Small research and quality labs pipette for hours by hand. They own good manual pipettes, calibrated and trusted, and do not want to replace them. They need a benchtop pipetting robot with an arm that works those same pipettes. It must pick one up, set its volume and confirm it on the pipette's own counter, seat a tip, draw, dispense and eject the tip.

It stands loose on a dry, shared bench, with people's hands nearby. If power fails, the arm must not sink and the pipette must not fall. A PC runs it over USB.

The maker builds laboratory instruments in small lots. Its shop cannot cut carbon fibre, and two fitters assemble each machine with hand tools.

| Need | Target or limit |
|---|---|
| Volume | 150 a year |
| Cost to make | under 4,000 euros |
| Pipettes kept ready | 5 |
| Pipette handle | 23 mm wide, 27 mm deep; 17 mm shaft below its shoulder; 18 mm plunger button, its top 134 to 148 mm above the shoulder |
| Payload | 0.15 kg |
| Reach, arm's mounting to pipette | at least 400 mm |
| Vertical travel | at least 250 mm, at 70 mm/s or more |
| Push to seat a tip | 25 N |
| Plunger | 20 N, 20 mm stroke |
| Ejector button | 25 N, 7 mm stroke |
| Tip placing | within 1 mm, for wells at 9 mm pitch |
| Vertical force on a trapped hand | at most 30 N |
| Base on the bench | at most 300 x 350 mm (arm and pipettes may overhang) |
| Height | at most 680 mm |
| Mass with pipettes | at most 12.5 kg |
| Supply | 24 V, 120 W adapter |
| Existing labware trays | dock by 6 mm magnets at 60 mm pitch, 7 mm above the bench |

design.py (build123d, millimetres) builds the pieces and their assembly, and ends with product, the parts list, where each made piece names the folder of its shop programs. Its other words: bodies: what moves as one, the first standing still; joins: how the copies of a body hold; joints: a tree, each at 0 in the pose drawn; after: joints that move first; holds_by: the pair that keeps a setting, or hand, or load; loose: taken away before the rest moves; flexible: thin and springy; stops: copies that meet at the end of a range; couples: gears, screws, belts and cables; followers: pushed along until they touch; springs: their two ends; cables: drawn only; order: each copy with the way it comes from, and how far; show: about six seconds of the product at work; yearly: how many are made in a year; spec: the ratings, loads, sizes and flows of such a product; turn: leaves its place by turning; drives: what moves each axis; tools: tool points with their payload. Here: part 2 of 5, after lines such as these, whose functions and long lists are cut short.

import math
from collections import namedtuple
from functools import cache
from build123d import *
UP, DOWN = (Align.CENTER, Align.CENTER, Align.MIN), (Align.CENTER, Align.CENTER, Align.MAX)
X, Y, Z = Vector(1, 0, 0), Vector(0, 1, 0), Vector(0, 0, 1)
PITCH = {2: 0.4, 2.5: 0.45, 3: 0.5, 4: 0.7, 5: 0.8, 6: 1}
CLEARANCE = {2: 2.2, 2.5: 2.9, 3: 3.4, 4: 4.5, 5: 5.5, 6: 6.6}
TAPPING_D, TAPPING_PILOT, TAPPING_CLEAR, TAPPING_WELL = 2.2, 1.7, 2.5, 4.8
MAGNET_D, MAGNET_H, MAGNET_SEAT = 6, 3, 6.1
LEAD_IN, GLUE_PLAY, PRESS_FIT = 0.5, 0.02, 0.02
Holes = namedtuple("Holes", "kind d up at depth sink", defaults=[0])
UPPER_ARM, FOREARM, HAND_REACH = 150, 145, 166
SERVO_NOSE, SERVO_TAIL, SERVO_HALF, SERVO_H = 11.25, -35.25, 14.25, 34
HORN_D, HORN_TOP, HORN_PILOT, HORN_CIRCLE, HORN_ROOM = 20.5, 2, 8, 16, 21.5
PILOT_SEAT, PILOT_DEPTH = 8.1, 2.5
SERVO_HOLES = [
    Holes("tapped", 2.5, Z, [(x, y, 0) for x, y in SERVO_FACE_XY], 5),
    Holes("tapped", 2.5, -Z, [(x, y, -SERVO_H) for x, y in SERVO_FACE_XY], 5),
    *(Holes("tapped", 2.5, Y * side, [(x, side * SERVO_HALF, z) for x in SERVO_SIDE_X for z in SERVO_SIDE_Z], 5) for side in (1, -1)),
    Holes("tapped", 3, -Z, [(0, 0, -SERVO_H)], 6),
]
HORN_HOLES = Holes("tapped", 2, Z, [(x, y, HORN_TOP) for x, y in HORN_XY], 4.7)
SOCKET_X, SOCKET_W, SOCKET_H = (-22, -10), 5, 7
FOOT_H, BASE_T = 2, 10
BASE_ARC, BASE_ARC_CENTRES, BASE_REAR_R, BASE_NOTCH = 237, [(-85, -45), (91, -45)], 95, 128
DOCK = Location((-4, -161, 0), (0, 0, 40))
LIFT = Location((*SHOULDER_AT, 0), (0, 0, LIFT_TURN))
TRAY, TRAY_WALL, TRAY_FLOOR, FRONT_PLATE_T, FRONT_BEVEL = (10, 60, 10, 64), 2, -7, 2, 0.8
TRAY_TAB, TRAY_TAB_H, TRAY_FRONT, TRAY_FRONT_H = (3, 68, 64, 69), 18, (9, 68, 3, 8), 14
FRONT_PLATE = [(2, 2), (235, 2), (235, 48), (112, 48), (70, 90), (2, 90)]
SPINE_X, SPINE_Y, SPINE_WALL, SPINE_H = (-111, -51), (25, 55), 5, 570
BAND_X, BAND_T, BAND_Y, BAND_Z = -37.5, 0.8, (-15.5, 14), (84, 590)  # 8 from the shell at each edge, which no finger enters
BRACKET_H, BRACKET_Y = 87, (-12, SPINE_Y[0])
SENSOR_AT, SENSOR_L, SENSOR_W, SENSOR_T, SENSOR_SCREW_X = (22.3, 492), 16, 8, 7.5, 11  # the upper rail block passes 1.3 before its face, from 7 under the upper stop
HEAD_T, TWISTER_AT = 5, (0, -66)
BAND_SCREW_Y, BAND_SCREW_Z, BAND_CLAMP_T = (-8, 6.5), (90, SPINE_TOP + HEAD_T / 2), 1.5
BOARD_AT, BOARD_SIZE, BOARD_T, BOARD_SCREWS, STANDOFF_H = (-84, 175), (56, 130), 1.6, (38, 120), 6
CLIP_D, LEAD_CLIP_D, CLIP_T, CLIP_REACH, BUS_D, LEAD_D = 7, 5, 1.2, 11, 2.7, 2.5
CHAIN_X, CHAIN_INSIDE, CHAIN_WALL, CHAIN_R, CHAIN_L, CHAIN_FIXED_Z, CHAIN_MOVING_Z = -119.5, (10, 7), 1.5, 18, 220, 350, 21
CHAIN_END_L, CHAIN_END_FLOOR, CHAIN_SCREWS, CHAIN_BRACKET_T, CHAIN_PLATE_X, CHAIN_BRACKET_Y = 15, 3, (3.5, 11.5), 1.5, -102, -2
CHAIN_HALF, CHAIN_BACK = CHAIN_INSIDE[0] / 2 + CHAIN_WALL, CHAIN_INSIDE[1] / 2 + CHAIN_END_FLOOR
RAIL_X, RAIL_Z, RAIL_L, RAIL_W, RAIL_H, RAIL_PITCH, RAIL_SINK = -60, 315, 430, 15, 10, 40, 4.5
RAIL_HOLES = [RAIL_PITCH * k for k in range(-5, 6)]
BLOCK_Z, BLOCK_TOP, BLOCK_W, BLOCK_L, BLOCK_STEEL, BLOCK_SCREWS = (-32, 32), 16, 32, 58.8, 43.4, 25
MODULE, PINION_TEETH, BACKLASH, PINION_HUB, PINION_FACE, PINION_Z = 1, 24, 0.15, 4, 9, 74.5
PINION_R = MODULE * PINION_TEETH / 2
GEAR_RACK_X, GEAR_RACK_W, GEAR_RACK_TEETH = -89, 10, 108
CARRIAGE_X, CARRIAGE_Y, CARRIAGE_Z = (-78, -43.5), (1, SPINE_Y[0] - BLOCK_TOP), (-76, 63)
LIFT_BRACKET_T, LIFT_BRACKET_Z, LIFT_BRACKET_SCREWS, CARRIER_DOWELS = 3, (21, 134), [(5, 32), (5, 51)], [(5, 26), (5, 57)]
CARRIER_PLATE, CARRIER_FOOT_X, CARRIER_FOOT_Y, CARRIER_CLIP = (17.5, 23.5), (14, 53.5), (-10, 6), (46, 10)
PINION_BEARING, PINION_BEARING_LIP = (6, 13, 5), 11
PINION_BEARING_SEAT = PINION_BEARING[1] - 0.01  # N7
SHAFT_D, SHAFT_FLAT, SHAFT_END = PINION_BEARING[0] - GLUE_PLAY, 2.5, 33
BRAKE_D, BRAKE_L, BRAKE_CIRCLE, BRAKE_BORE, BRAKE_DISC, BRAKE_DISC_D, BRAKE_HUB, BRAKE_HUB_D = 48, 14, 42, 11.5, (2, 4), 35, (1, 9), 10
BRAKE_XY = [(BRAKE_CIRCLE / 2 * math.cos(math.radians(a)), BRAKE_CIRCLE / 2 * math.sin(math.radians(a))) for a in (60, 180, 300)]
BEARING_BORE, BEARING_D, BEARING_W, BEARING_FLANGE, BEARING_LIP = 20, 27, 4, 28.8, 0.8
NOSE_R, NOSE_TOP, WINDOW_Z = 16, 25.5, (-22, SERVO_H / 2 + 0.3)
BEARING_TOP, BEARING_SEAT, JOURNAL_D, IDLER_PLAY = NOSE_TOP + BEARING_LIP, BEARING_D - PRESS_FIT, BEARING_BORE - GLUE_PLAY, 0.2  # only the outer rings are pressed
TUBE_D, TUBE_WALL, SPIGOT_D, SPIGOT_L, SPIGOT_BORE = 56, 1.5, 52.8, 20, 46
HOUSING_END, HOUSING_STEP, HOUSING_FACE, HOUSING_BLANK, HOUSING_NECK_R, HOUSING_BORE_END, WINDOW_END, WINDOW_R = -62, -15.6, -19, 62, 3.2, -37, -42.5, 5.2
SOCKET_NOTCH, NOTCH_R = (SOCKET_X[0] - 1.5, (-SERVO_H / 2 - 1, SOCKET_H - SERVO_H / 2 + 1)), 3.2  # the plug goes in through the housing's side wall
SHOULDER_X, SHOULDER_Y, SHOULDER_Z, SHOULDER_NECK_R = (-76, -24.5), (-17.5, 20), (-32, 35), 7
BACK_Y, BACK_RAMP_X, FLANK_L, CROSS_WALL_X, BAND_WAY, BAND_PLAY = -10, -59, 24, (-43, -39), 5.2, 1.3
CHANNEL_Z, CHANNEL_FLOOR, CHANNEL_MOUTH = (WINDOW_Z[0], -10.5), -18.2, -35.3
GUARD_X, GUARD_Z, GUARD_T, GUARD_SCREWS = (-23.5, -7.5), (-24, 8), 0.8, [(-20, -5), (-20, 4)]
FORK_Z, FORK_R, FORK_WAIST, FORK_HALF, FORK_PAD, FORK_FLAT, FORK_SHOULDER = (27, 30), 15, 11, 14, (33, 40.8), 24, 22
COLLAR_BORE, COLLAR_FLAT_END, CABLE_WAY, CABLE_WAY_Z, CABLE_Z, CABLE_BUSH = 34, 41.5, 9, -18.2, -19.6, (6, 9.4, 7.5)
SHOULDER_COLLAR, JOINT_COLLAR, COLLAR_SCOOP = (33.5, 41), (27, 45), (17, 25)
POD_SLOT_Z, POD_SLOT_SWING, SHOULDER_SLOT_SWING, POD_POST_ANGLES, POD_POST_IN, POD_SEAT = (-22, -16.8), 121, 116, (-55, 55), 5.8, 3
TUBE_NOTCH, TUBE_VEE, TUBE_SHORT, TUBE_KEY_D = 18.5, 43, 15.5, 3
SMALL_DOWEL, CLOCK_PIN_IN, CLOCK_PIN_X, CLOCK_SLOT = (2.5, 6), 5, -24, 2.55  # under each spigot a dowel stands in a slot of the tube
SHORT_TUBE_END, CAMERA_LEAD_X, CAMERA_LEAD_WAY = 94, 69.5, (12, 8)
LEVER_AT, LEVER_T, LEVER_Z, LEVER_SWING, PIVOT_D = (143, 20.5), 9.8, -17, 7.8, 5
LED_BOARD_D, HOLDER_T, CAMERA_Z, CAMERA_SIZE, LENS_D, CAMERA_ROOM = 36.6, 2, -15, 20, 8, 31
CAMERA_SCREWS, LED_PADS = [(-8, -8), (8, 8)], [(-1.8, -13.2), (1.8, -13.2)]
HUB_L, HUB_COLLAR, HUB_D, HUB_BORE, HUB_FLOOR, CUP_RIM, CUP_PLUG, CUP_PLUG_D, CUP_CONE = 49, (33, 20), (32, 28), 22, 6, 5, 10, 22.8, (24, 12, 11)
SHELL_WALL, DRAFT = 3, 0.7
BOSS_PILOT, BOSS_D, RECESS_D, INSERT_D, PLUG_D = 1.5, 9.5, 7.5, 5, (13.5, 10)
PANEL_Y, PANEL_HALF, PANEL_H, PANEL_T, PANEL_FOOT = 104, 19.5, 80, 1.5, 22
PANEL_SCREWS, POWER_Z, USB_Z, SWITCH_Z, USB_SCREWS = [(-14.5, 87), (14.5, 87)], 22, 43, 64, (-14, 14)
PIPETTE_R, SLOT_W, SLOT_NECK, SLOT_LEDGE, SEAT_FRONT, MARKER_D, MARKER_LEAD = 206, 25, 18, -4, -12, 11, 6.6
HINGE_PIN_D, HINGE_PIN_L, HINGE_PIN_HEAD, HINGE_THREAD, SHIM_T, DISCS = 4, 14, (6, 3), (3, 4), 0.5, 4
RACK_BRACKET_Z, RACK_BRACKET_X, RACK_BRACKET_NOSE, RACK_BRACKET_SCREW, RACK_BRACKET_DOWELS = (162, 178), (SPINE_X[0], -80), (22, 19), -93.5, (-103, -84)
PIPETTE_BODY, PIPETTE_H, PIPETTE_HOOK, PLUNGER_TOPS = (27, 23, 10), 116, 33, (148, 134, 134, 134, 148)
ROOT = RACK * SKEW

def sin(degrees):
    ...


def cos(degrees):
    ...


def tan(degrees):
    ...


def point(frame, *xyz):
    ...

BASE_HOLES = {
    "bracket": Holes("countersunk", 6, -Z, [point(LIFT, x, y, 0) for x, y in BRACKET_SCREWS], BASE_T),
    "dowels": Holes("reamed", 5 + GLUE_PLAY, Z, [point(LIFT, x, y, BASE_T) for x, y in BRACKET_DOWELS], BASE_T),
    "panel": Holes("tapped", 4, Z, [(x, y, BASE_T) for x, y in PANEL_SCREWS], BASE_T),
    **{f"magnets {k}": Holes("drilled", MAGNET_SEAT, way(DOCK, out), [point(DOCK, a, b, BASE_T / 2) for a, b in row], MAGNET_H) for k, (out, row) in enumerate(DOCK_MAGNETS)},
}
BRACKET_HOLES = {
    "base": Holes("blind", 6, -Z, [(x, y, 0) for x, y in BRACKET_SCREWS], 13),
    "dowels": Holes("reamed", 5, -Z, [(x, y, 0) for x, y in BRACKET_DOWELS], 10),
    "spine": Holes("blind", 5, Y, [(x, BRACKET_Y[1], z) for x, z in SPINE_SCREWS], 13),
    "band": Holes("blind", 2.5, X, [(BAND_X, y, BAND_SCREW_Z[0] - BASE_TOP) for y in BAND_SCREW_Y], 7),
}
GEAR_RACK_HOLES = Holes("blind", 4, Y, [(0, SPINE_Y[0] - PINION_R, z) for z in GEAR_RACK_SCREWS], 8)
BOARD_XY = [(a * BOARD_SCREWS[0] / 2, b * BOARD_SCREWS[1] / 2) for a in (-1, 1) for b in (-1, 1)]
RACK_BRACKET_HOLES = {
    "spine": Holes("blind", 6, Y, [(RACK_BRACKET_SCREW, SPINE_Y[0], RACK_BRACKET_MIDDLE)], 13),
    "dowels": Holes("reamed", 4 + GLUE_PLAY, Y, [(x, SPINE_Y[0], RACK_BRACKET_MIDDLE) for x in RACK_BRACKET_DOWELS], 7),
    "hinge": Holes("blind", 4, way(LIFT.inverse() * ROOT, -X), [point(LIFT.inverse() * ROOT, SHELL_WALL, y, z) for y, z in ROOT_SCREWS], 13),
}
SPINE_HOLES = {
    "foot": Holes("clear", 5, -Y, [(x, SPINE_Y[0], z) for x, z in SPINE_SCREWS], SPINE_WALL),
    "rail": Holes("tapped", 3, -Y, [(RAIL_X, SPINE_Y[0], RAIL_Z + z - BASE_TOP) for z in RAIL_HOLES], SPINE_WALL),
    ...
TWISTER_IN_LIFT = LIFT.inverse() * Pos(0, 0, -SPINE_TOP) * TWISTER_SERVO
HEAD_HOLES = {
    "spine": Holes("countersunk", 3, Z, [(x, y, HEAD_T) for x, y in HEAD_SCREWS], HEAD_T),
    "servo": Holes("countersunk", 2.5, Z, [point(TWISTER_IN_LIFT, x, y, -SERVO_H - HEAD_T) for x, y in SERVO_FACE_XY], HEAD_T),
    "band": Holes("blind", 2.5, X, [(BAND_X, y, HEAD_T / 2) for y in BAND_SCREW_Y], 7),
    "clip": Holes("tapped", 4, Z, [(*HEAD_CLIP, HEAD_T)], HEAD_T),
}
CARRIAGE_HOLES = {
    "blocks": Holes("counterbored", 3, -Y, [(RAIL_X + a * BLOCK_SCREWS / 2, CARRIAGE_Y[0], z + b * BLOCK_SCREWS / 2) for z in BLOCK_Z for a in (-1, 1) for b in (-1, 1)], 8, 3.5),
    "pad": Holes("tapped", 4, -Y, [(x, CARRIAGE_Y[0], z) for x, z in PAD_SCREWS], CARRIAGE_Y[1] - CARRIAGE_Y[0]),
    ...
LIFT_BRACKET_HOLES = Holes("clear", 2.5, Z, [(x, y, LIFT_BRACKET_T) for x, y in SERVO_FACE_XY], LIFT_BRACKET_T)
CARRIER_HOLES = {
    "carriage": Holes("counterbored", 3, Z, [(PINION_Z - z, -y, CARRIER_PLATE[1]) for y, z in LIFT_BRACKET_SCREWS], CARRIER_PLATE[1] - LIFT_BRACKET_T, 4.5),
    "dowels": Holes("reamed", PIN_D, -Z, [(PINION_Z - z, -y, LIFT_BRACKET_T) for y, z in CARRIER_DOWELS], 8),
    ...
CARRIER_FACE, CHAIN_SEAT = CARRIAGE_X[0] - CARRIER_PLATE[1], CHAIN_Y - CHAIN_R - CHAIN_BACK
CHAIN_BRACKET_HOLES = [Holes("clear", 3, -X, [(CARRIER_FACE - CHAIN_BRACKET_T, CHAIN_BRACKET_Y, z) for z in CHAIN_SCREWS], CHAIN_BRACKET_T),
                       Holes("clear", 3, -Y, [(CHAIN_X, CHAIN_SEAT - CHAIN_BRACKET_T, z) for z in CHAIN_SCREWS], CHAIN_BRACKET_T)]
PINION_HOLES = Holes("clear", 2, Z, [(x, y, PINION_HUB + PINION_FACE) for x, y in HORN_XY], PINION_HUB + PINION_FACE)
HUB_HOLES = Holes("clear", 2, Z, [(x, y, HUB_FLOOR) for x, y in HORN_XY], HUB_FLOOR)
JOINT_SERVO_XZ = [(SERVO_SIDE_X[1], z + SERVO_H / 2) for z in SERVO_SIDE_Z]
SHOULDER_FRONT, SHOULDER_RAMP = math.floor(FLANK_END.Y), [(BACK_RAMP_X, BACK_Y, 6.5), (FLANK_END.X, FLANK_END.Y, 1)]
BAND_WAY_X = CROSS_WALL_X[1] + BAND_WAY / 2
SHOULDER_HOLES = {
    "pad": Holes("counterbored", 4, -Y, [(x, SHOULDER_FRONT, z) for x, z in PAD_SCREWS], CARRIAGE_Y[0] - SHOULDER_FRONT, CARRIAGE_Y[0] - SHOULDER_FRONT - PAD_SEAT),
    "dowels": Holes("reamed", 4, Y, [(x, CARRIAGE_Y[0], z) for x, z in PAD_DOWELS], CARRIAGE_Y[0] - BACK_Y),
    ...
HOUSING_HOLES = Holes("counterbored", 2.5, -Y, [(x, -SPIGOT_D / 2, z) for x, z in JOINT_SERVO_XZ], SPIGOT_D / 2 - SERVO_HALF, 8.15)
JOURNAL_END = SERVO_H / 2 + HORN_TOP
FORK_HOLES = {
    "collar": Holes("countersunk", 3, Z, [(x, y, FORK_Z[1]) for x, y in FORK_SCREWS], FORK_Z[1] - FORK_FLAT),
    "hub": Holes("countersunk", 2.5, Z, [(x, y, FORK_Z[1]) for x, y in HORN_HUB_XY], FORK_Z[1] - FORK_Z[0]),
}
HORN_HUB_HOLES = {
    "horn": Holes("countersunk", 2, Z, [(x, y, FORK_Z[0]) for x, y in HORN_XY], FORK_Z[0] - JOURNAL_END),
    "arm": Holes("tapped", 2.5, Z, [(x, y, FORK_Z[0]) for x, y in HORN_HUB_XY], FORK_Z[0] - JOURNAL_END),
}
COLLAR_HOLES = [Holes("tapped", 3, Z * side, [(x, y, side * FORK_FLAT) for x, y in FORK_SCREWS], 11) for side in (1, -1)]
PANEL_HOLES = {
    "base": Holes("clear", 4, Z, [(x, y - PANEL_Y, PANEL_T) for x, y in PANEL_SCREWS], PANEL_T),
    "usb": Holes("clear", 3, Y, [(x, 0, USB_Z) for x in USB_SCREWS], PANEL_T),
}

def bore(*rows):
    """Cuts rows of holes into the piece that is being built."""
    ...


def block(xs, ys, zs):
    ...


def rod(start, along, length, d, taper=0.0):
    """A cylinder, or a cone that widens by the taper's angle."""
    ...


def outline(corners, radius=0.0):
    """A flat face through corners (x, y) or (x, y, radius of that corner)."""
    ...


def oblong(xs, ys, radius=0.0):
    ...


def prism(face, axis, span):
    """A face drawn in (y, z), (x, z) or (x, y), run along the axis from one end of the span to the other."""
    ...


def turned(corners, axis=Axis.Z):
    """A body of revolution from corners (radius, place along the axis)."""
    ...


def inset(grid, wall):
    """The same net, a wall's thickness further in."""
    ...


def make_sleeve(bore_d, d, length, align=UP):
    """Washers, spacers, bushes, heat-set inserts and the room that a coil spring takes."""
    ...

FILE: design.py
def make_nut(d, flats, height):
    with BuildPart() as nut:
        with BuildSketch():
            RegularPolygon(flats / 2, 6, major_radius=False)
            Circle(d / 2, mode=Mode.SUBTRACT)
        extrude(amount=height)
    return nut.part


def make_bumper(d, height):
    with BuildPart() as foot:
        Cone(0.42 * d, d / 2, height, align=DOWN)
    return foot.part


def make_magnet():
    with BuildPart() as magnet:
        Cylinder(MAGNET_D / 2, MAGNET_H, align=UP)
        chamfer(magnet.edges().filter_by(GeomType.CIRCLE), 0.17)
    return magnet.part


def make_servo_case():
    with BuildPart() as case:
        add(block((SERVO_TAIL, SERVO_NOSE), (-SERVO_HALF, SERVO_HALF), (-SERVO_H, 0)))
        chamfer(case.edges().filter_by(Axis.Z), 1.5)
        Cylinder(HORN_ROOM / 2, 3, align=DOWN, mode=Mode.SUBTRACT)
        Cylinder(HORN_PILOT / 2 + 0.03, 14, align=DOWN, mode=Mode.SUBTRACT)
        for side in (1, -1):  # the two keyed bus sockets
            add(block(SOCKET_X, (side * (SERVO_HALF - SOCKET_W), side * SERVO_HALF), (-SERVO_H, SOCKET_H - SERVO_H)), mode=Mode.SUBTRACT)
        bore(*SERVO_HOLES)
    return case.part


def make_servo_horn():
    with BuildPart() as horn:
        add(turned([(0, -14), (HORN_PILOT / 2, -14), (HORN_PILOT / 2, -2.8), (HORN_D / 2, -2.8), (HORN_D / 2, HORN_TOP), (HORN_PILOT / 2, HORN_TOP),
                    (HORN_PILOT / 2, HORN_TOP + 1.7), (HORN_PILOT / 2 - 0.3, HORN_TOP + 2), (0, HORN_TOP + 2)]))
        bore(HORN_HOLES)
    return horn.part


def make_bearing_outer():
    race = (BEARING_BORE + BEARING_D) / 4 + 0.02
    with BuildPart() as ring:
        add(turned([(race, 0), (BEARING_D / 2 - 0.2, 0), (BEARING_D / 2, 0.2), (BEARING_D / 2, BEARING_W - BEARING_LIP), (BEARING_FLANGE / 2, BEARING_W - BEARING_LIP),
                    (BEARING_FLANGE / 2, BEARING_W), (race, BEARING_W)]))
    return ring.part


def make_bearing_inner():
    return make_sleeve(BEARING_BORE, (BEARING_BORE + BEARING_D) / 2 - 0.04, BEARING_W)


def make_pinion_bearing_outer():
    bore_d, d, wide = PINION_BEARING
    with BuildPart() as ring:
        add(make_sleeve((bore_d + d) / 2 + 0.04, d, wide))
        chamfer(ring.edges().filter_by(GeomType.CIRCLE).group_by(SortBy.RADIUS)[-1], 0.2)
    return ring.part


def make_pinion_bearing_inner():
    bore_d, d, wide = PINION_BEARING
    return make_sleeve(bore_d, (bore_d + d) / 2 - 0.04, wide)


def make_brake_body():
    """Flange, spacer sleeves, armature and coil; without current its springs squeeze the disc between flange and armature."""
    with BuildPart() as body:
        add(make_sleeve(BRAKE_BORE, BRAKE_D, BRAKE_L))
        chamfer(body.edges().filter_by(GeomType.CIRCLE).group_by(SortBy.RADIUS)[-1].sort_by(Axis.Z)[-1], LEAD_IN)
        add(rod((0, 0, BRAKE_DISC[0]), Z, BRAKE_DISC[1] - BRAKE_DISC[0], BRAKE_D), mode=Mode.SUBTRACT)
        with Locations(*BRAKE_XY):
            Cylinder(2.5, BRAKE_L - 1, align=UP)
            Cylinder(CLEARANCE[3] / 2, BRAKE_L, align=UP, mode=Mode.SUBTRACT)
    return body.part


def flatted(d, flat_at):
    """The section of the pinion's shaft end, or of the bore that takes it."""
    with BuildSketch() as section:
        Circle(d / 2)
        add(oblong((flat_at, d), (-d, d)), mode=Mode.SUBTRACT)
    return section.sketch.face()


def make_brake_rotor():
    """Drawn released."""
    with BuildPart() as rotor:
        add(rod((0, 0, BRAKE_DISC[0] + 0.15), Z, BRAKE_DISC[1] - BRAKE_DISC[0] - 0.3, BRAKE_DISC_D))
        add(rod((0, 0, BRAKE_HUB[0]), Z, BRAKE_HUB[1] - BRAKE_HUB[0], BRAKE_HUB_D))
        add(prism(flatted(PINION_BEARING[0], SHAFT_FLAT + 0.02), Z, BRAKE_HUB), mode=Mode.SUBTRACT)
    return rotor.part


def rail_section(play):
    half, waist = RAIL_W / 2 + play, RAIL_W / 2 - 1.2 + play
    flank = [(half, -play), (half, 4.5), (waist, 5.8), (waist, 6.8), (half, 8), (half, RAIL_H - 0.5 + play), (half - 0.5, RAIL_H + play)]
    return outline([*flank, *((-y, z) for y, z in reversed(flank))])


RAIL_SCREWS = Holes("counterbored", 3, Z, [(x, 0, RAIL_H) for x in RAIL_HOLES], RAIL_H, RAIL_SINK)
BLOCK_HOLES = Holes("tapped", 3, Z, [(a * BLOCK_SCREWS / 2, b * BLOCK_SCREWS / 2, BLOCK_TOP) for a in (-1, 1) for b in (-1, 1)], 4)


def make_rail():
    with BuildPart() as rail:
        add(prism(rail_section(0), X, (-RAIL_L / 2, RAIL_L / 2)))
        bore(RAIL_SCREWS)
    return rail.part


def make_rail_block():
    with BuildPart() as runner:
        with Locations((0, 0, 4)):
            Box(BLOCK_STEEL, BLOCK_W, BLOCK_TOP - 4, align=UP)
            Box(BLOCK_L, BLOCK_W - 1, BLOCK_TOP - 4.6, align=UP)  # end caps
        add(prism(rail_section(0.05), X, (-BLOCK_L, BLOCK_L)), mode=Mode.SUBTRACT)
        bore(BLOCK_HOLES)
    return runner.part


SENSOR_HOLE = Holes("counterbored", 3, Z, [(SENSOR_SCREW_X, 0, SENSOR_T)], SENSOR_T, 2)


def make_home_sensor():
    """It senses along -x."""
    with BuildPart() as sensor:
        add(block((0, SENSOR_L), (-SENSOR_W / 2, SENSOR_W / 2), (0, SENSOR_T)))
        bore(SENSOR_HOLE)
    return sensor.part


STANDOFF_FLATS, STANDOFF_STUD, STANDOFF_HOLE = 5.5, 6, Holes("tapped", 3, Z, [(0, 0, STANDOFF_H)], 4.5)


def make_standoff():
    d, pitch = STANDOFF_HOLE.d, PITCH[STANDOFF_HOLE.d]
    with BuildPart() as standoff:
        Cylinder(0.59 * STANDOFF_FLATS, STANDOFF_H, align=UP)
        chamfer(standoff.edges().filter_by(GeomType.CIRCLE), 0.08 * STANDOFF_FLATS)
        with BuildSketch():
            RegularPolygon(STANDOFF_FLATS / 2, 6, major_radius=False, rotation=30)
        extrude(amount=STANDOFF_H, mode=Mode.INTERSECT)
        bore(STANDOFF_HOLE)
        Cylinder(d / 2 - 0.65 * pitch, 1.5 * pitch, align=DOWN)  # undercut
        with Locations((0, 0, -1.5 * pitch)):
            Cylinder(d / 2, STANDOFF_STUD - 1.5 * pitch, align=DOWN)
        chamfer(standoff.edges().group_by(Axis.Z)[0], 0.6 * pitch)
    return standoff.part


def make_cable_clip(d):
    """A nylon P-clip; the cables run along y, beside its screw."""
    r = d / 2 + CLIP_T
    with BuildPart() as clip:
        with BuildSketch(Plane.XZ):
            with Locations((-CLIP_REACH, r)):
                Circle(r)
            add(oblong((-CLIP_REACH, 5), (0, 2 * CLIP_T)))
            with Locations((-CLIP_REACH, r)):
                Circle(d / 2, mode=Mode.SUBTRACT)
        extrude(amount=5, both=True)
        Cylinder(2.2, 10, mode=Mode.SUBTRACT)
    return clip.part


CHAIN_END_HOLES = Holes("tapped", 3, Y, [(0, CHAIN_BACK, z) for z in CHAIN_SCREWS], CHAIN_END_FLOOR)


def make_chain_end():
    """An open channel with two threaded inserts in its floor."""
    wide, high = CHAIN_INSIDE
    with BuildPart() as end:
        add(block((-CHAIN_HALF, CHAIN_HALF), (-high / 2 - CHAIN_WALL, CHAIN_BACK), (0, CHAIN_END_L)))
        add(block((-wide / 2, wide / 2), (-high, high / 2), (0, CHAIN_END_L)), mode=Mode.SUBTRACT)
        bore(CHAIN_END_HOLES)
    return end.part


def make_hinge_pin():
    """A shoulder screw; its head's underside lies on z = 0."""
    (head_d, head_h), (d, long), r = HINGE_PIN_HEAD, HINGE_THREAD, HINGE_PIN_D / 2
    end = -HINGE_PIN_L - long
    with BuildPart() as screw:
        add(turned([(0, end), (d / 2 - 0.3, end), (d / 2, end + 0.3), (d / 2, -HINGE_PIN_L), (r - 0.2, -HINGE_PIN_L), (r, 0.2 - HINGE_PIN_L), (r, 0),
                    (head_d / 2, 0), (head_d / 2, head_h - 0.3), (head_d / 2 - 0.3, head_h), (0, head_h)]))
        with BuildSketch(Plane.XY.offset(head_h)):
            RegularPolygon(1, 6, major_radius=False)
        extrude(amount=-1.8, mode=Mode.SUBTRACT)
    return screw.part


def make_shoulder_screw():
    with BuildPart() as screw:
        add(turned([(0, -8), (1.6, -8), (2, -7.6), (2, -2), (1.5, -2), (1.5, 0), (PIVOT_D / 2, 0), (PIVOT_D / 2, 10), (4.5, 10), (4.5, 13.6), (4.1, 14), (0, 14)]))
        with BuildSketch(Plane.XY.offset(14)):
            RegularPolygon(1.25, 6, major_radius=False)
        extrude(amount=-2, mode=Mode.SUBTRACT)
    return screw.part


# DC socket for a 5.5 x 2.5 barrel plug; its tags are centre pin, sleeve and switch
POWER_NECK, POWER_FLATS, POWER_L, POWER_FLANGE, POWER_MOUTH, POWER_DEEP, POWER_PIN, POWER_NUT = 12, 11, 14, (13.8, 2), 6.3, 10, 2.45, (14, 4.3)
POWER_TAGS, POWER_TAG = [(0, 0), (0, -4), (0, 4)], (2.2, 0.4, 4.5)


def make_power_socket():
    with BuildPart() as body:
        Cylinder(POWER_NECK / 2, POWER_L, align=DOWN)
        Box(POWER_NECK, POWER_FLATS, 2 * POWER_L, mode=Mode.INTERSECT)  # two flats keep it from turning
        Cylinder(POWER_FLANGE[0] / 2, POWER_FLANGE[1], align=UP)
        chamfer(body.edges().group_by(Axis.Z)[-1], 0.5)
        with Locations((0, 0, POWER_FLANGE[1])):
            Cylinder(POWER_MOUTH / 2, POWER_DEEP, align=DOWN, mode=Mode.SUBTRACT)
    return body.part


def make_power_contacts():
    wide, _, long = POWER_TAG
    with BuildPart() as metal:
        with Locations((0, 0, POWER_FLANGE[1] - POWER_DEEP)):
            Cylinder(POWER_PIN / 2, POWER_DEEP - 1, align=UP)
        fillet(metal.edges().group_by(Axis.Z)[-1], 0.3 * POWER_PIN)
        for x, y in POWER_TAGS:
            with Locations((x, y, -POWER_L - long / 2)):
                Box(*POWER_TAG)
            with Locations(Location((x, y, -POWER_L - 0.65 * long), (90, 0, 0))):
                Cylinder(0.28 * wide, 2, mode=Mode.SUBTRACT)  # wire eye
    return metal.part


def make_power_nut():
    """As sold, it stands behind a panel of 2."""
    with BuildPart() as nut:
        with BuildSketch(Plane.XY.offset(-2)):
            RegularPolygon(POWER_NUT[0] / 2, 6, major_radius=False, rotation=30)
            Circle(POWER_NECK / 2 + 0.02, mode=Mode.SUBTRACT)
        extrude(amount=-POWER_NUT[1])
    return nut.part


USB_HOLES = Holes("tapped", 3, Z, [(x, 0, 0) for x in USB_SCREWS], 5)
USB_WINDOW, USB_MOUTH, USB_POST, SWITCH_WINDOW = (13, 12), (8.45, 7.78), (5.6, 3.18), (19.2, 12.9)


def make_usb_socket():
    with BuildPart() as socket:
        with BuildSketch():
            SlotOverall(36, 10)
        extrude(amount=-5)
        Box(16, 14, 16, align=DOWN)
        with BuildSketch() as mouth:  # USB 2.0 type B, a device's port
            Rectangle(*USB_MOUTH)
            chamfer(mouth.vertices().group_by(Axis.Y)[-1], 1.4)
            Rectangle(*USB_POST, mode=Mode.SUBTRACT)
        extrude(amount=-9, mode=Mode.SUBTRACT)
        bore(USB_HOLES)
    return socket.part


def make_rocker_switch():
    with BuildPart() as switch:
        Box(19, 12.7, 11, align=DOWN)
        Box(21, 15, 2, align=UP)
        add(prism(outline([(-8.3, 2), (8.3, 2), (8.3, 5.1), (-8.3, 3.1)]), Y, (-5, 5)))
        with Locations((-3.5, 0, -11), (3.5, 0, -11)):
            Box(0.8, 4.8, 6.1, align=DOWN)
    return switch.part


def make_camera():
    """A USB camera module; the face of its board lies on z = 0."""
    with BuildPart() as camera:
        Box(CAMERA_SIZE, CAMERA_SIZE, BOARD_T, align=DOWN)
        Box(10, 10, 3, align=UP)
        Cylinder(LENS_D / 2, 9, align=UP)
        with Locations((0, 0, 9)):
            Cone(1.2, 2.8, 1, align=DOWN, mode=Mode.SUBTRACT)
        with Locations((0, 0, -BOARD_T)):
            Box(9, 5, 3, align=DOWN)  # keyed socket
        with Locations(*CAMERA_SCREWS):
            Cylinder(TAPPING_CLEAR / 2, BOARD_T, align=DOWN, mode=Mode.SUBTRACT)
    return camera.part


def make_screw_cap():
    """Two soft fins on its hollow shank bend over in the hole."""
    r = PLUG_D[1] / 2
    fins = [p for z in (-2.5, -1.4) for p in ((r - 0.7, z), (r + 0.3, z + 0.3), (r + 0.3, z + 0.5), (r - 0.7, z + 0.5))]
    with BuildPart() as cap:
        add(turned([(0, 0), (r - 1.6, 0), (r - 1.6, -2.5), *fins, (r - 0.7, 0), (PLUG_D[0] / 2, 0), (PLUG_D[0] / 2, 1.2, 0.9), (0, 1.2)]))
    return cap.part


def make_slot_marker():
    with BuildPart() as marker:
        add(turned([(0, 0), (MARKER_D / 2, 0), (MARKER_D / 2, 1.8, 1.4), (0, 1.8)]))
    return marker.part


def pipette_front():
    """What the pipette's ejector head takes of its handle."""
    return prism(outline([(-20, 81), (3, 81, 16), (3, PIPETTE_H + 1), (-20, PIPETTE_H + 1)]), Y, (-15, 15))


def make_pipette_handle():
    """The handle stands on its shoulder; its finger hook points along +x."""
    with BuildPart() as handle:
        with BuildSketch(Plane.XY):
            RectangleRounded(23, 21, PIPETTE_BODY[2])
        with BuildSketch(Plane.XY.offset(12)):
            RectangleRounded(*PIPETTE_BODY)
        loft()
        with BuildSketch(Plane.XY.offset(12)):
            RectangleRounded(*PIPETTE_BODY)
        extrude(amount=PIPETTE_H - 14)
        hook = prism(outline([(5, 84), (12, 84), (13, 108, 9), (PIPETTE_HOOK - 1, 108, 2), (PIPETTE_HOOK, 115, 2), (20, PIPETTE_H + 5, 14), (5, PIPETTE_H)]), Y, (-12, 12))
        add(hook & prism(outline([(0, -11.5), (PIPETTE_HOOK, -7.5, 7), (PIPETTE_HOOK, 7.5, 7), (0, 11.5)]), Z, (80, 125)))
        add(pipette_front(), mode=Mode.SUBTRACT)
        add(rod((0, 0, 70), Z, 50, 10), mode=Mode.SUBTRACT)
        add(rod((0, 0, 0), Z, 8, 10), mode=Mode.SUBTRACT)
    return handle.part


def make_pipette_head():
    with BuildPart() as head:
        with BuildSketch(Plane.XY.offset(70)):
            RectangleRounded(*PIPETTE_BODY)
        extrude(amount=PIPETTE_H - 79)
        fillet(head.edges().group_by(Axis.Z)[-1], 1)  # the ejector button
        add(rod((1.5, 0, 100), Z, PIPETTE_H - 100, 19))  # the volume lock
        add(pipette_front(), mode=Mode.INTERSECT)
        add(rod((0, 0, 70), Z, 50, 10), mode=Mode.SUBTRACT)
    return head.part


def make_pipette_plunger():
    """Its button's top lies on z = 0."""
    with BuildPart() as plunger:
        add(turned([(0, -60), (4.95, -60), (4.95, -42), (1.75, -42), (1.75, -14), (3.5, -14), (4, -6, 1.5), (9, -4.5, 1), (9, 0, 2), (0, 0)]))
    return plunger.part


def make_pipette_shaft(steps):
    """steps: diameter and depth below the handle, down to the tip's cone."""
    with BuildPart() as shaft:
        add(turned([(0, 8), (5, 8), (5, 0), *((d / 2, -z) for d, z in steps), (0, -steps[-1][1])]))
    return shaft.part


SHAFT_SLIM = [(17, 0), (17, 14), (11, 22), (8.5, 101), (5.5, 102), (4, 110)]
SHAFT_LONG = [(17, 0), (17, 20), (15, 22), (14.5, 58), (13, 59), (12.5, 80), (11, 81), (9.5, 133), (7.5, 134), (6, 142)]
SHAFT_SHORT = [(17, 0), (17, 14), (11, 22), (8.5, 80), (6.5, 81), (5.5, 90), (4.5, 91), (3.5, 98)]
SHAFT_STEEL = [(15, 0), (15, 8), (7, 16), (5.5, 80), (7, 81), (6.5, 96), (3.5, 97), (2.5, 103)]


# ---- Base and frame

def base_outline(inset_by=0.0):
    with BuildSketch() as plan:
        with Locations(BASE_ARC_CENTRES[0]):
            Circle(BASE_ARC - inset_by)
        with Locations(BASE_ARC_CENTRES[1]):
            Circle(BASE_ARC - inset_by, mode=Mode.INTERSECT)
        fillet(plan.vertices().sort_by(Axis.Y)[-1], BASE_REAR_R - inset_by)
        add(DOCK * outline([(0, 0, 3), (300, 0), (300, 400), (-200, 400), (-200, BASE_NOTCH), (0, BASE_NOTCH, 3)]), mode=Mode.INTERSECT)
        ends = plan.vertices().sort_by_distance(point(DOCK, 215, 0))[0], plan.vertices().sort_by_distance(point(DOCK, -60, BASE_NOTCH))[0]
        fillet(ends, 3)
    return plan.sketch.face()


def tray_outline(grow):
    return oblong((TRAY[0] - grow, TRAY[1] + grow), (TRAY[2] - grow, TRAY[3] + grow), 2 + grow)


def make_base_plate():
    with BuildPart() as plate:
        extrude(base_outline(), BASE_T, dir=Z)
        extrude(DOCK * tray_outline(TRAY_WALL + 0.4), BASE_T, dir=Z, mode=Mode.SUBTRACT)
        bore(*BASE_HOLES.values())
    return plate.part

def make_front_plate():
    """Drawn along the docking edges, on the base's top."""
    sole = [Vector(p.X, p.Y) for p in inset(column_net(), -0.8)[0][:22:2]]
    foot = Edge.make_spline([*(Vector(-p.X, p.Y) for p in sole[:0:-1]), *sole])
    with BuildPart() as plate:
        with BuildSketch():
            add(outline(FRONT_PLATE, 3))
            add(DOCK.inverse() * base_outline(2), mode=Mode.INTERSECT)
            add(DOCK.inverse() * Face(Wire([foot, Edge.make_line(foot @ 1, foot @ 0)])), mode=Mode.SUBTRACT)
        extrude(amount=FRONT_PLATE_T)
        for across, axis in ((FRONT_PLATE[0][1], X), (FRONT_PLATE[0][0], Y)):  # both docking edges are bevelled
            add(prism(outline([(across, FRONT_PLATE_T - FRONT_BEVEL), (across + FRONT_BEVEL, FRONT_PLATE_T), (across, FRONT_PLATE_T)]), axis, (0, 220)), mode=Mode.SUBTRACT)
        add(prism(tray_outline(TRAY_WALL), Z, (TRAY_FLOOR - TRAY_WALL, 0)))
        add(prism(outline([(TRAY_TAB[0], 0), (TRAY_TAB[1], 0), (TRAY_TAB[1], TRAY_TAB_H, 2), (TRAY_TAB[0], TRAY_TAB_H, 2)]), Y, TRAY_TAB[2:]))
        add(prism(outline([(TRAY_FRONT[0], 0), (TRAY_FRONT[1], 0), (TRAY_FRONT[1], TRAY_FRONT_H, 2), (TRAY_FRONT[0], TRAY_FRONT_H, 2)]), Y, TRAY_FRONT[2:]))
        add(prism(tray_outline(0), Z, (TRAY_FLOOR, FRONT_PLATE_T)), mode=Mode.SUBTRACT)
    return plate.part


def make_foot_bracket():
    with BuildPart() as bracket:
        add(block((SPINE_X[0], BAND_X), BRACKET_Y, (0, BRACKET_H)))
        bore(*BRACKET_HOLES.values())
    return bracket.part


def make_spine():
    with BuildPart() as spine:
        with BuildSketch():
            add(oblong(SPINE_X, SPINE_Y))
            offset(amount=-SPINE_WALL, mode=Mode.SUBTRACT)
        extrude(amount=SPINE_H)
        bore(*SPINE_HOLES.values())
    return spine.part


def rack_bracket_outline():
    length, half = RACK_BRACKET_NOSE
    nose = [tuple(point(LIFT.inverse() * ROOT, x, y, 0))[:2] for x, y in ((length, half), (SHELL_WALL, half), (SHELL_WALL, -half), (length, -half))]
    return outline([(RACK_BRACKET_X[1], SPINE_Y[0]), (RACK_BRACKET_X[0], SPINE_Y[0]), (RACK_BRACKET_X[0], CHAIN_SEAT - 2, 6.5), (*nose[0], 12), *nose[1:3], (*nose[3], 12), (RACK_BRACKET_X[1], 10, 12)], 1)


def make_rack_bracket():
    with BuildPart() as bracket:
        add(prism(rack_bracket_outline(), Z, RACK_BRACKET_Z))
        bore(*RACK_BRACKET_HOLES.values())
    return bracket.part


def head_outline():
    nose = [tuple(point(TWISTER_IN_LIFT, x, y, 0))[:2] for x, y in ((-38, 15.5), (12.5, 15.5), (12.5, -15.5), (-38, -15.5))]
    nose.sort(key=lambda p: math.atan2(p[1] + 50, p[0] + 52) % math.tau)
    return outline([(BAND_X, BAND_SCREW_Y[0] - 6), (BAND_X, 24), (SPINE_X[1] + 2, 30), (SPINE_X[1] + 2, SPINE_Y[1] + 1.5), (SPINE_X[0] - 1.5, SPINE_Y[1] + 1.5, 4), (SPINE_X[0] - 1.5, 22), *nose[1:], nose[0]], 2)


def make_twister_bracket():
    with BuildPart() as bracket:
        extrude(head_outline(), HEAD_T, dir=Z)
        bore(*HEAD_HOLES.values())
    return bracket.part


def make_slot_band():
    with BuildPart() as band:
        with BuildSketch(Plane.YZ):
            add(oblong(BAND_Y, BAND_Z, 2))
            with Locations(*((y, z) for y in BAND_SCREW_Y for z in BAND_SCREW_Z)):
                Circle(CLEARANCE[2.5] / 2, mode=Mode.SUBTRACT)
        extrude(amount=BAND_T)
    return band.part


def make_band_clamp():
    with BuildPart() as clamp:
        with BuildSketch(Plane.YZ):
            add(oblong((BAND_SCREW_Y[0] - 5, BAND_SCREW_Y[1] + 5), (-4.5, 4.5), 2))
            with Locations(*((y, 0) for y in BAND_SCREW_Y)):
                Circle(CLEARANCE[2.5] / 2, mode=Mode.SUBTRACT)
        extrude(amount=BAND_CLAMP_T)
    return clamp.part


def power_hole():
    with BuildSketch() as hole:
        Circle(POWER_NECK / 2 + 0.1)
        Rectangle(2 * POWER_NECK, POWER_FLATS + 0.2, mode=Mode.INTERSECT)
    return hole.sketch.face()


def make_connector_panel():
    with BuildPart() as panel:
        section = [(0, PANEL_H), (0, 0, 2 * PANEL_T), (-PANEL_FOOT, 0), (-PANEL_FOOT, PANEL_T), (-PANEL_T, PANEL_T, PANEL_T), (-PANEL_T, PANEL_H)]
        add(prism(outline(section), X, (-PANEL_HALF, PANEL_HALF)))
        with BuildSketch(Plane.XZ):
            with Locations((0, POWER_Z)):
                add(power_hole())
            with Locations((0, USB_Z)):
                Rectangle(*USB_WINDOW)
            with Locations((0, SWITCH_Z)):
                Rectangle(*SWITCH_WINDOW)
        extrude(amount=PANEL_T, mode=Mode.SUBTRACT)
        bore(*PANEL_HOLES.values())
    return panel.part


def make_main_board():
    with BuildPart() as board:
        with BuildSketch():
            Rectangle(*BOARD_SIZE)
            with Locations(*BOARD_XY):
                Circle(1.6, mode=Mode.SUBTRACT)
        extrude(amount=BOARD_T)
    return board.part


# ---- Lift

def make_gear_rack():
    """Its pitch line lies along z; the teeth point to -y."""
    pitch, tip, root = math.pi * MODULE, -MODULE, 1.25 * MODULE
    half_gap = lambda y: pitch / 4 - y * tan(20)
    gap = outline([(tip - 0.1, -half_gap(tip - 0.1)), (root, -half_gap(root)), (root, half_gap(root)), (tip - 0.1, half_gap(tip - 0.1))])
    with BuildPart() as rack:
        with BuildSketch(Plane.YZ):
            add(oblong((tip, SPINE_Y[0] - PINION_R), (0, GEAR_RACK_TEETH * pitch)))
            with Locations(*((0, pitch * (k + 0.5)) for k in range(GEAR_RACK_TEETH))):
                add(gap, mode=Mode.SUBTRACT)
        extrude(amount=GEAR_RACK_W / 2, both=True)
        bore(GEAR_RACK_HOLES)
    return rack.part


SHAFT_SPAN = (CARRIER_PLATE[1] + LEAD_IN - HORN_TOP, SHAFT_END - HORN_TOP)  # of its flat


def make_pinion():
    base, tip, root = PINION_R * cos(20), PINION_R + MODULE, PINION_R - 1.25 * MODULE
    involute = lambda r: math.sqrt((r / base) ** 2 - 1) - math.acos(base / r)
    half = lambda r: (math.pi * MODULE / 2 - BACKLASH) / (2 * PINION_R) + involute(PINION_R) - involute(r)
    flank = [(r * math.cos(half(r)), r * math.sin(half(r))) for r in (base + (tip - base) * k / 4 for k in range(5))]
    foot = ((root - 0.3) * math.cos(half(base)), (root - 0.3) * math.sin(half(base)))
    with BuildSketch() as tooth:
        with BuildLine():
            Spline(*flank)
            Line(foot, flank[0])
            mirror(about=Plane.XZ)
            RadiusArc(flank[-1], (flank[-1][0], -flank[-1][1]), tip)
            Line(foot, (foot[0], -foot[1]))
        make_face()
    with BuildPart() as pinion:
        with BuildSketch(Plane.XY.offset(PINION_HUB)):
            Circle(root)
            with PolarLocations(0, PINION_TEETH):
                add(tooth.sketch)
        extrude(amount=PINION_FACE)
        Cylinder(HORN_D / 2, PINION_HUB, align=UP)
        Cylinder(SHAFT_D / 2, SHAFT_SPAN[1], align=UP)
        chamfer(pinion.edges().group_by(Axis.Z)[-1], 0.3)
        add(block((SHAFT_FLAT, SHAFT_D), (-SHAFT_D, SHAFT_D), SHAFT_SPAN), mode=Mode.SUBTRACT)
        Cylinder(PILOT_SEAT / 2, PILOT_DEPTH, align=UP, mode=Mode.SUBTRACT)
        bore(PINION_HOLES)
    return pinion.part


def make_carriage():
    with BuildPart() as carriage:
        add(block(CARRIAGE_X, CARRIAGE_Y, CARRIAGE_Z))
        bore(*CARRIAGE_HOLES.values())
    return carriage.part


def lift_bracket_outline():
    top, bottom, half = PINION_Z - LIFT_BRACKET_Z[1], PINION_Z - LIFT_BRACKET_Z[0], SERVO_HALF + 1.25
    return outline([(top, -half), (14, -half), (20, -10), (bottom, -10), (bottom, 0), (26, 0), (14, half), (top, half)], 2)


def make_lift_bracket():
    """It is clamped under the carrier's foot, and floats in its slots until the pinion's bearing has centred the servo."""
    with BuildPart() as bracket:
        with BuildSketch():
            add(lift_bracket_outline())
            Circle(HORN_ROOM / 2, mode=Mode.SUBTRACT)
            for screw, dowel in zip(CARRIER_HOLES["carriage"].at, CARRIER_HOLES["dowels"].at):
                with Locations(((screw[0] + dowel[0]) / 2, screw[1])):
                    SlotCenterToCenter(abs(screw[0] - dowel[0]), 4, mode=Mode.SUBTRACT)
        extrude(amount=LIFT_BRACKET_T)
        bore(LIFT_BRACKET_HOLES)
    return bracket.part


def carrier_outline():
    with BuildSketch() as plan:
        Circle(BRAKE_D / 2)
        add(oblong((0, CARRIER_FOOT_X[1]), CARRIER_FOOT_Y, 3))
        fillet([v for v in plan.vertices() if 15 < v.X < BRAKE_D / 2 and abs(v.Y) > 1], 4.5)
    return plan.sketch.face()


def carrier_foot():
    return oblong(CARRIER_FOOT_X, CARRIER_FOOT_Y, 3)


def make_brake_carrier():
    """Dowelled to the carriage, it sets the mesh, bears the pinion's outer end and carries the brake."""
    with BuildPart() as carrier:
        add(prism(carrier_outline(), Z, CARRIER_PLATE))
        add(prism(carrier_foot(), Z, (LIFT_BRACKET_T, CARRIER_PLATE[0])))
        add(rod((0, 0, CARRIER_PLATE[0]), Z, CARRIER_PLATE[1] - CARRIER_PLATE[0], PINION_BEARING_LIP), mode=Mode.SUBTRACT)
        r, floor, top = PINION_BEARING_SEAT / 2, CARRIER_PLATE[1] - PINION_BEARING[2], CARRIER_PLATE[1]
        add(turned([(0, floor), (r, floor), (r, top - 0.3), (r + 0.3, top), (0, top)]), mode=Mode.SUBTRACT)
        bore(*CARRIER_HOLES.values())
    return carrier.part


def make_chain_plate():
    with BuildPart() as plate:
        with BuildSketch(Plane.XZ):
            add(oblong((CHAIN_X - CHAIN_HALF, CHAIN_PLATE_X + 5), (0, CHAIN_END_L), 2))
            with Locations(*((x, z) for x in (CHAIN_X, CHAIN_PLATE_X) for z in CHAIN_SCREWS)):
                Circle(CLEARANCE[3] / 2, mode=Mode.SUBTRACT)
        extrude(amount=-CHAIN_BRACKET_T)
    return plate.part


def make_chain_bracket():
    """An angle on the brake's carrier, which takes the chain's moving end."""
    t, end, foot = CHAIN_BRACKET_T, CHAIN_X - CHAIN_HALF, -CARRIER_FOOT_Y[1]
    section = [(end, CHAIN_SEAT), (CARRIER_FACE, CHAIN_SEAT, 2 * t), (CARRIER_FACE, foot), (CARRIER_FACE - t, foot), (CARRIER_FACE - t, CHAIN_SEAT - t, t), (end, CHAIN_SEAT - t)]
    with BuildPart() as bracket:
        add(prism(outline(section), Z, (0, CHAIN_END_L)))
        bore(*CHAIN_BRACKET_HOLES)
    return bracket.part


# ---- Twister

def make_twister_hub():
    """It hangs from the horn along +z."""
    rim = [(HUB_COLLAR[0] / 2 - LEAD_IN, 0), (HUB_COLLAR[0] / 2, LEAD_IN), (HUB_COLLAR[0] / 2, HUB_COLLAR[1]), (HUB_D[0] / 2, HUB_COLLAR[1] + 1), (HUB_D[1] / 2, HUB_L)]
    inside = [(HUB_BORE / 2 + LEAD_IN, HUB_L), (HUB_BORE / 2, HUB_L - LEAD_IN), (HUB_BORE / 2, HUB_FLOOR), (PILOT_SEAT / 2, HUB_FLOOR), (PILOT_SEAT / 2, 0)]
    with BuildPart() as hub:
        add(turned(rim + inside))
        bore(HUB_HOLES)
    return hub.part


def make_twister_cup():
    mouth, floor, depth = CUP_CONE
    with BuildPart() as cup:
        add(turned([(0, -CUP_PLUG), (HUB_BORE / 2 - 1, -CUP_PLUG), (CUP_PLUG_D / 2, 2.5 - CUP_PLUG), (CUP_PLUG_D / 2, 0), (HUB_D[1] / 2, 0),
                    (HUB_D[1] / 2 - 0.2, CUP_RIM, 0.6), (mouth / 2, CUP_RIM, 0.6), (floor / 2, CUP_RIM - depth, 1), (0, CUP_RIM - depth)]))
    return cup.part


# ---- Arm joints

def nose_outline(face_x, neck_r, back_x, back_ys):
    """A housing seen from above: the bearings' boss, its neck, and the body behind."""
    cx = face_x + neck_r
    cy = math.sqrt((NOSE_R + neck_r) ** 2 - cx**2)
    tx, ty = (v * NOSE_R / (NOSE_R + neck_r) for v in (cx, cy))
    with BuildSketch() as plan:
        with BuildLine():
            ThreePointArc((tx, -ty), (NOSE_R, 0), (tx, ty))
            for side in (1, -1):
                ThreePointArc((tx, side * ty), (cx, side * (cy - neck_r)), (face_x, side * cy))
            Polyline((face_x, cy), (face_x, back_ys[1]), (back_x, back_ys[1]), (back_x, back_ys[0]), (face_x, back_ys[0]), (face_x, -cy))
        make_face()
    return plan.sketch.face()


def bearing_seats():
    r = BEARING_SEAT / 2
    return turned([(0, -NOSE_TOP), (r + 0.3, -NOSE_TOP), (r, 0.3 - NOSE_TOP), (r, NOSE_TOP - 0.3), (r + 0.3, NOSE_TOP), (0, NOSE_TOP)])


def shoulder_outline():
    return nose_outline(SHOULDER_X[1], SHOULDER_NECK_R, SHOULDER_X[1] - 5, SHOULDER_Y)


def shoulder_body():
    """From above, without the bearings' boss."""
    (rear, face), seat = SHOULDER_X, CARRIAGE_Y[0]
    return outline([(rear, BACK_Y), *SHOULDER_RAMP, (face, SHOULDER_Y[0]), (face, SHOULDER_Y[1]), (CROSS_WALL_X[0], SHOULDER_Y[1]), (CROSS_WALL_X[0], seat), (rear, seat)])


def band_way():
    with BuildSketch() as slot:
        with Locations((BAND_WAY_X, sum(BAND_Y) / 2)):
            SlotOverall(BAND_Y[1] - BAND_Y[0] + 2 * BAND_PLAY, BAND_WAY, rotation=90)
    return slot.sketch.face()


def side_opening(start, heights, radius):
    """A window or notch in a housing's side, open toward the nose."""
    return outline([(start, heights[0], radius), (NOSE_R + 20, heights[0]), (NOSE_R + 20, heights[1]), (start, heights[1], radius)])


def make_shoulder_housing():
    """Both lugs close round the slot band. The leads pass the band's edge in a channel of the front web, and turn in under the servo."""
    front = SHOULDER_FRONT
    with BuildPart() as housing:
        add(prism(shoulder_outline(), Z, (-NOSE_TOP, NOSE_TOP)))
        add(prism(shoulder_body(), Z, SHOULDER_Z))
        add(prism(side_opening(CROSS_WALL_X[1], WINDOW_Z, WINDOW_R), Y, (-SERVO_HALF, SHOULDER_Y[1])), mode=Mode.SUBTRACT)
        add(block((SHOULDER_X[1], NOSE_R + 1), (front, 0), WINDOW_Z), mode=Mode.SUBTRACT)
        add(prism(band_way(), Z, SHOULDER_Z), mode=Mode.SUBTRACT)
        add(block(SHOULDER_X, (front, CHANNEL_FLOOR), CHANNEL_Z), mode=Mode.SUBTRACT)
        add(prism(side_opening(CHANNEL_MOUTH, CHANNEL_Z, NOTCH_R), Y, (front, -SERVO_HALF)), mode=Mode.SUBTRACT)
        add(bearing_seats(), mode=Mode.SUBTRACT)
        bore(*SHOULDER_HOLES.values())
    return housing.part


def make_lead_guard():
    """It closes the leads' channel toward the column's wall."""
    with BuildPart() as guard:
        with BuildSketch(Plane.XZ):
            add(oblong(GUARD_X, GUARD_Z, 2))
            with Locations(*GUARD_SCREWS):
                Circle(CLEARANCE[2.5] / 2, mode=Mode.SUBTRACT)
        extrude(amount=GUARD_T)
    return guard.part


def clock_hole(x, wall=(SPIGOT_D - SPIGOT_BORE) / 2):
    """For the dowel that sets a spigot's roll in its tube."""
    return Holes("reamed", SMALL_DOWEL[0] + GLUE_PLAY, -Z, [(x, 0, -SPIGOT_D / 2)], wall + 0.1)


def clock_slot(x, toward):
    """Open toward the tube's end; its closed end stops on the dowel."""
    return oblong(sorted((x - toward * SMALL_DOWEL[0] / 2, x + toward * 12)), (-CLOCK_SLOT / 2, CLOCK_SLOT / 2), 1.25)


HOUSING_CLOCK, CHASSIS_CLOCK = clock_hole(CLOCK_PIN_X, SPIGOT_D / 2 + WINDOW_Z[0]), clock_hole(SHORT_TUBE_END - CLOCK_PIN_IN)


def housing_outline():
    return nose_outline(HOUSING_FACE, HOUSING_NECK_R, HOUSING_END - 1, (-HOUSING_BLANK / 2, HOUSING_BLANK / 2))


def housing_window():
    return side_opening(WINDOW_END, WINDOW_Z, WINDOW_R)


def make_joint_housing():
    r = SPIGOT_D / 2
    with BuildPart() as housing:
        add(turned([(0, HOUSING_BORE_END), (SPIGOT_BORE / 2, HOUSING_BORE_END), (SPIGOT_BORE / 2, HOUSING_END), (r - LEAD_IN, HOUSING_END), (r, HOUSING_END + LEAD_IN),
                    (r, HOUSING_STEP), (HOUSING_BLANK / 2, HOUSING_STEP), (HOUSING_BLANK / 2, NOSE_R + 1), (0, NOSE_R + 1)], Axis.X))
        add(prism(housing_outline(), Z, (-r - 1, r + 1)), mode=Mode.INTERSECT)
        for side in (1, -1):
            add(block((HOUSING_FACE, NOSE_R + 1), (-r, r), (side * NOSE_TOP, side * (r + 1))), mode=Mode.SUBTRACT)
        add(prism(housing_window(), Y, (-SERVO_HALF, r + 1)), mode=Mode.SUBTRACT)
        add(block((HOUSING_FACE, NOSE_R + 1), (-r, 0), WINDOW_Z), mode=Mode.SUBTRACT)
        add(prism(side_opening(*SOCKET_NOTCH, NOTCH_R), Y, (-r, -SERVO_HALF)), mode=Mode.SUBTRACT)
        add(bearing_seats(), mode=Mode.SUBTRACT)
        bore(HOUSING_HOLES, HOUSING_CLOCK)
    return housing.part


def fork_outline(grow=0.0):
    """A fork arm seen from above; its waist lets it swing past the tube."""
    r, waist, half, end = FORK_R + grow, FORK_WAIST + grow, FORK_HALF + grow, FORK_PAD[1] + grow
    with BuildSketch() as plan:
        Circle(r)
        add(outline([(0, -waist), (24, -waist, 8), (31, -half, 4), (end, -half, 1 + grow), (end, half, 1 + grow), (31, half, 4), (24, waist, 8), (0, waist)]))
        fillet([v for v in plan.vertices() if 5 < v.X < 15 and abs(abs(v.Y) - waist) < 0.01], 8 - grow)
    return plan.sketch.face()


def fork_arm(boss):
    with BuildPart() as arm:
        add(prism(fork_outline(), Z, (FORK_FLAT, FORK_Z[1])))
        add(block((-FORK_R - 1, FORK_PAD[0]), (-FORK_R - 1, FORK_R + 1), (FORK_FLAT, FORK_Z[0])), mode=Mode.SUBTRACT)
        add(turned([(0, boss[0][1]), *boss, (0, FORK_Z[0])]))
        bore(FORK_HOLES["collar"])
    return arm.part


def journal(end, seat):
    """Corners (radius, height) from its lead-in to the shoulder that meets the bearing's inner ring."""
    r = JOURNAL_D / 2
    return [(r - 0.3, end), (r, end + 0.3), (r, seat), (FORK_SHOULDER / 2, seat), (FORK_SHOULDER / 2, FORK_Z[0])]


def make_horn_hub():
    """The upper journal. Screwed to the horn through its bearing, it centres the servo while the housing still lies on the bench."""
    r = PILOT_SEAT / 2
    with BuildPart() as hub:
        add(turned([(r, JOURNAL_END), *journal(JOURNAL_END, BEARING_TOP), (r, FORK_Z[0])]))
        bore(*HORN_HUB_HOLES.values())
    return hub.part


def make_drive_arm():
    r = HORN_PILOT / 2
    with BuildPart() as arm:
        add(fork_arm([(r - LEAD_IN, FORK_FLAT), (r, FORK_FLAT + LEAD_IN), (r, FORK_Z[0])]))
        bore(FORK_HOLES["hub"])
    return arm.part


def make_idler_arm():
    """Its shoulder stands off the lower bearing, so that only the upper one sets the link's height."""
    return fork_arm(journal(BEARING_TOP - BEARING_W, BEARING_TOP + IDLER_PLAY))


def collar_profile(front, back):
    r, end = SPIGOT_D / 2, back + SPIGOT_L
    return [(COLLAR_BORE / 2, front), (TUBE_D / 2, front), (TUBE_D / 2, back), (r, back), (r, end - LEAD_IN), (r - LEAD_IN, end),
            (SPIGOT_BORE / 2, end), (SPIGOT_BORE / 2, back), (COLLAR_BORE / 2, back)]


def cable_way():
    """The plugs are threaded through the collar's bore, and the leads drop into this keyhole under it."""
    with BuildSketch() as slot:
        with Locations((0, CABLE_WAY_Z)):
            Circle(CABLE_WAY / 2)
    return slot.sketch.face()


def collar(front, back):
    with BuildPart() as ring:
        add(turned(collar_profile(front, back), Axis.X))
        for side in (1, -1):
            add(block((front - 1, COLLAR_FLAT_END), (-TUBE_D / 2, TUBE_D / 2), (side * FORK_FLAT, side * TUBE_D)), mode=Mode.SUBTRACT)
        add(prism(cable_way(), X, (front, back)), mode=Mode.SUBTRACT)
        bore(*COLLAR_HOLES, clock_hole(back + CLOCK_PIN_IN))
    return ring.part


def make_shoulder_collar():
    return collar(*SHOULDER_COLLAR)


def make_joint_collar():
    with BuildPart() as ring:
        add(collar(*JOINT_COLLAR))
        add(rod((COLLAR_SCOOP[0], -TUBE_D, 0), Y, 2 * TUBE_D, 2 * COLLAR_SCOOP[1]), mode=Mode.SUBTRACT)
    return ring.part


def tube_sector(gap=0.0):
    """What the tube's V-shaped end takes beside a joint's axis, seen from above; the pod takes the rest."""
    with BuildSketch() as sector:
        apex = gap / sin(TUBE_VEE)
        add(outline([(apex, 0), (apex - 60, 60 * tan(TUBE_VEE)), (-200, 60 * tan(TUBE_VEE)), (-200, -60 * tan(TUBE_VEE)), (apex - 60, -60 * tan(TUBE_VEE))]))
        Circle(TUBE_NOTCH - gap, mode=Mode.SUBTRACT)
    return sector.sketch.face()


def tube(start, end):
    with BuildPart() as pipe:
        with BuildSketch(Plane.YZ.offset(start)):
            Circle(TUBE_D / 2)
            Circle(TUBE_D / 2 - TUBE_WALL, mode=Mode.SUBTRACT)
        extrude(amount=end - start)
    return pipe.part


def key_holes(length):
    """Under the pod's edge a key reaches the servo's screws, so that the servo slides out of the bonded link"""
    return Holes("drilled", TUBE_KEY_D, -Y, [(length + x, -TUBE_D / 2, z) for x, z in JOINT_SERVO_XZ], 3.5)


def arm_tube_slots(start, length):
    return [clock_slot(start + CLOCK_PIN_IN, -1), clock_slot(length + CLOCK_PIN_X, 1)]


def arm_tube(start, length):
    with BuildPart() as pipe:
        add(tube(start, length - TUBE_SHORT))
        add(Pos(length, 0) * prism(tube_sector(), Z, (-TUBE_D, TUBE_D)), mode=Mode.INTERSECT)
        add([prism(slot, Z, (-TUBE_D, 0)) for slot in arm_tube_slots(start, length)], mode=Mode.SUBTRACT)
        bore(key_holes(length))
    return pipe.part


def make_upper_tube():
    return arm_tube(SHOULDER_COLLAR[1], UPPER_ARM)


def make_forearm_tube():
    return arm_tube(JOINT_COLLAR[1], FOREARM)


def hand_tube_slots():
    """For both dowels, and for the camera's plug."""
    across, along_x = CAMERA_LEAD_WAY
    lead = oblong((CAMERA_LEAD_X - along_x / 2, CAMERA_LEAD_X + along_x / 2), (-across / 2, across / 2), 3)
    return [clock_slot(JOINT_COLLAR[1] + CLOCK_PIN_IN, -1), clock_slot(SHORT_TUBE_END - CLOCK_PIN_IN, 1), lead]


def make_hand_tube():
    with BuildPart() as pipe:
        add(tube(JOINT_COLLAR[1], SHORT_TUBE_END))
        add([prism(slot, Z, (-TUBE_D, 0)) for slot in hand_tube_slots()], mode=Mode.SUBTRACT)
    return pipe.part


def pod_posts(radius):
    return [((radius - POD_POST_IN) * cos(a), (radius - POD_POST_IN) * sin(a)) for a in POD_POST_ANGLES]


def ellipsoid(radius, half):
    with BuildPart() as body:
        with BuildSketch(Plane.XZ):
            Ellipse(radius, half)
            Rectangle(radius, 2 * half, align=(Align.MIN, Align.CENTER), mode=Mode.INTERSECT)
        revolve(axis=Axis.Z)
    return body.part.rotate(Axis.Z, 180)
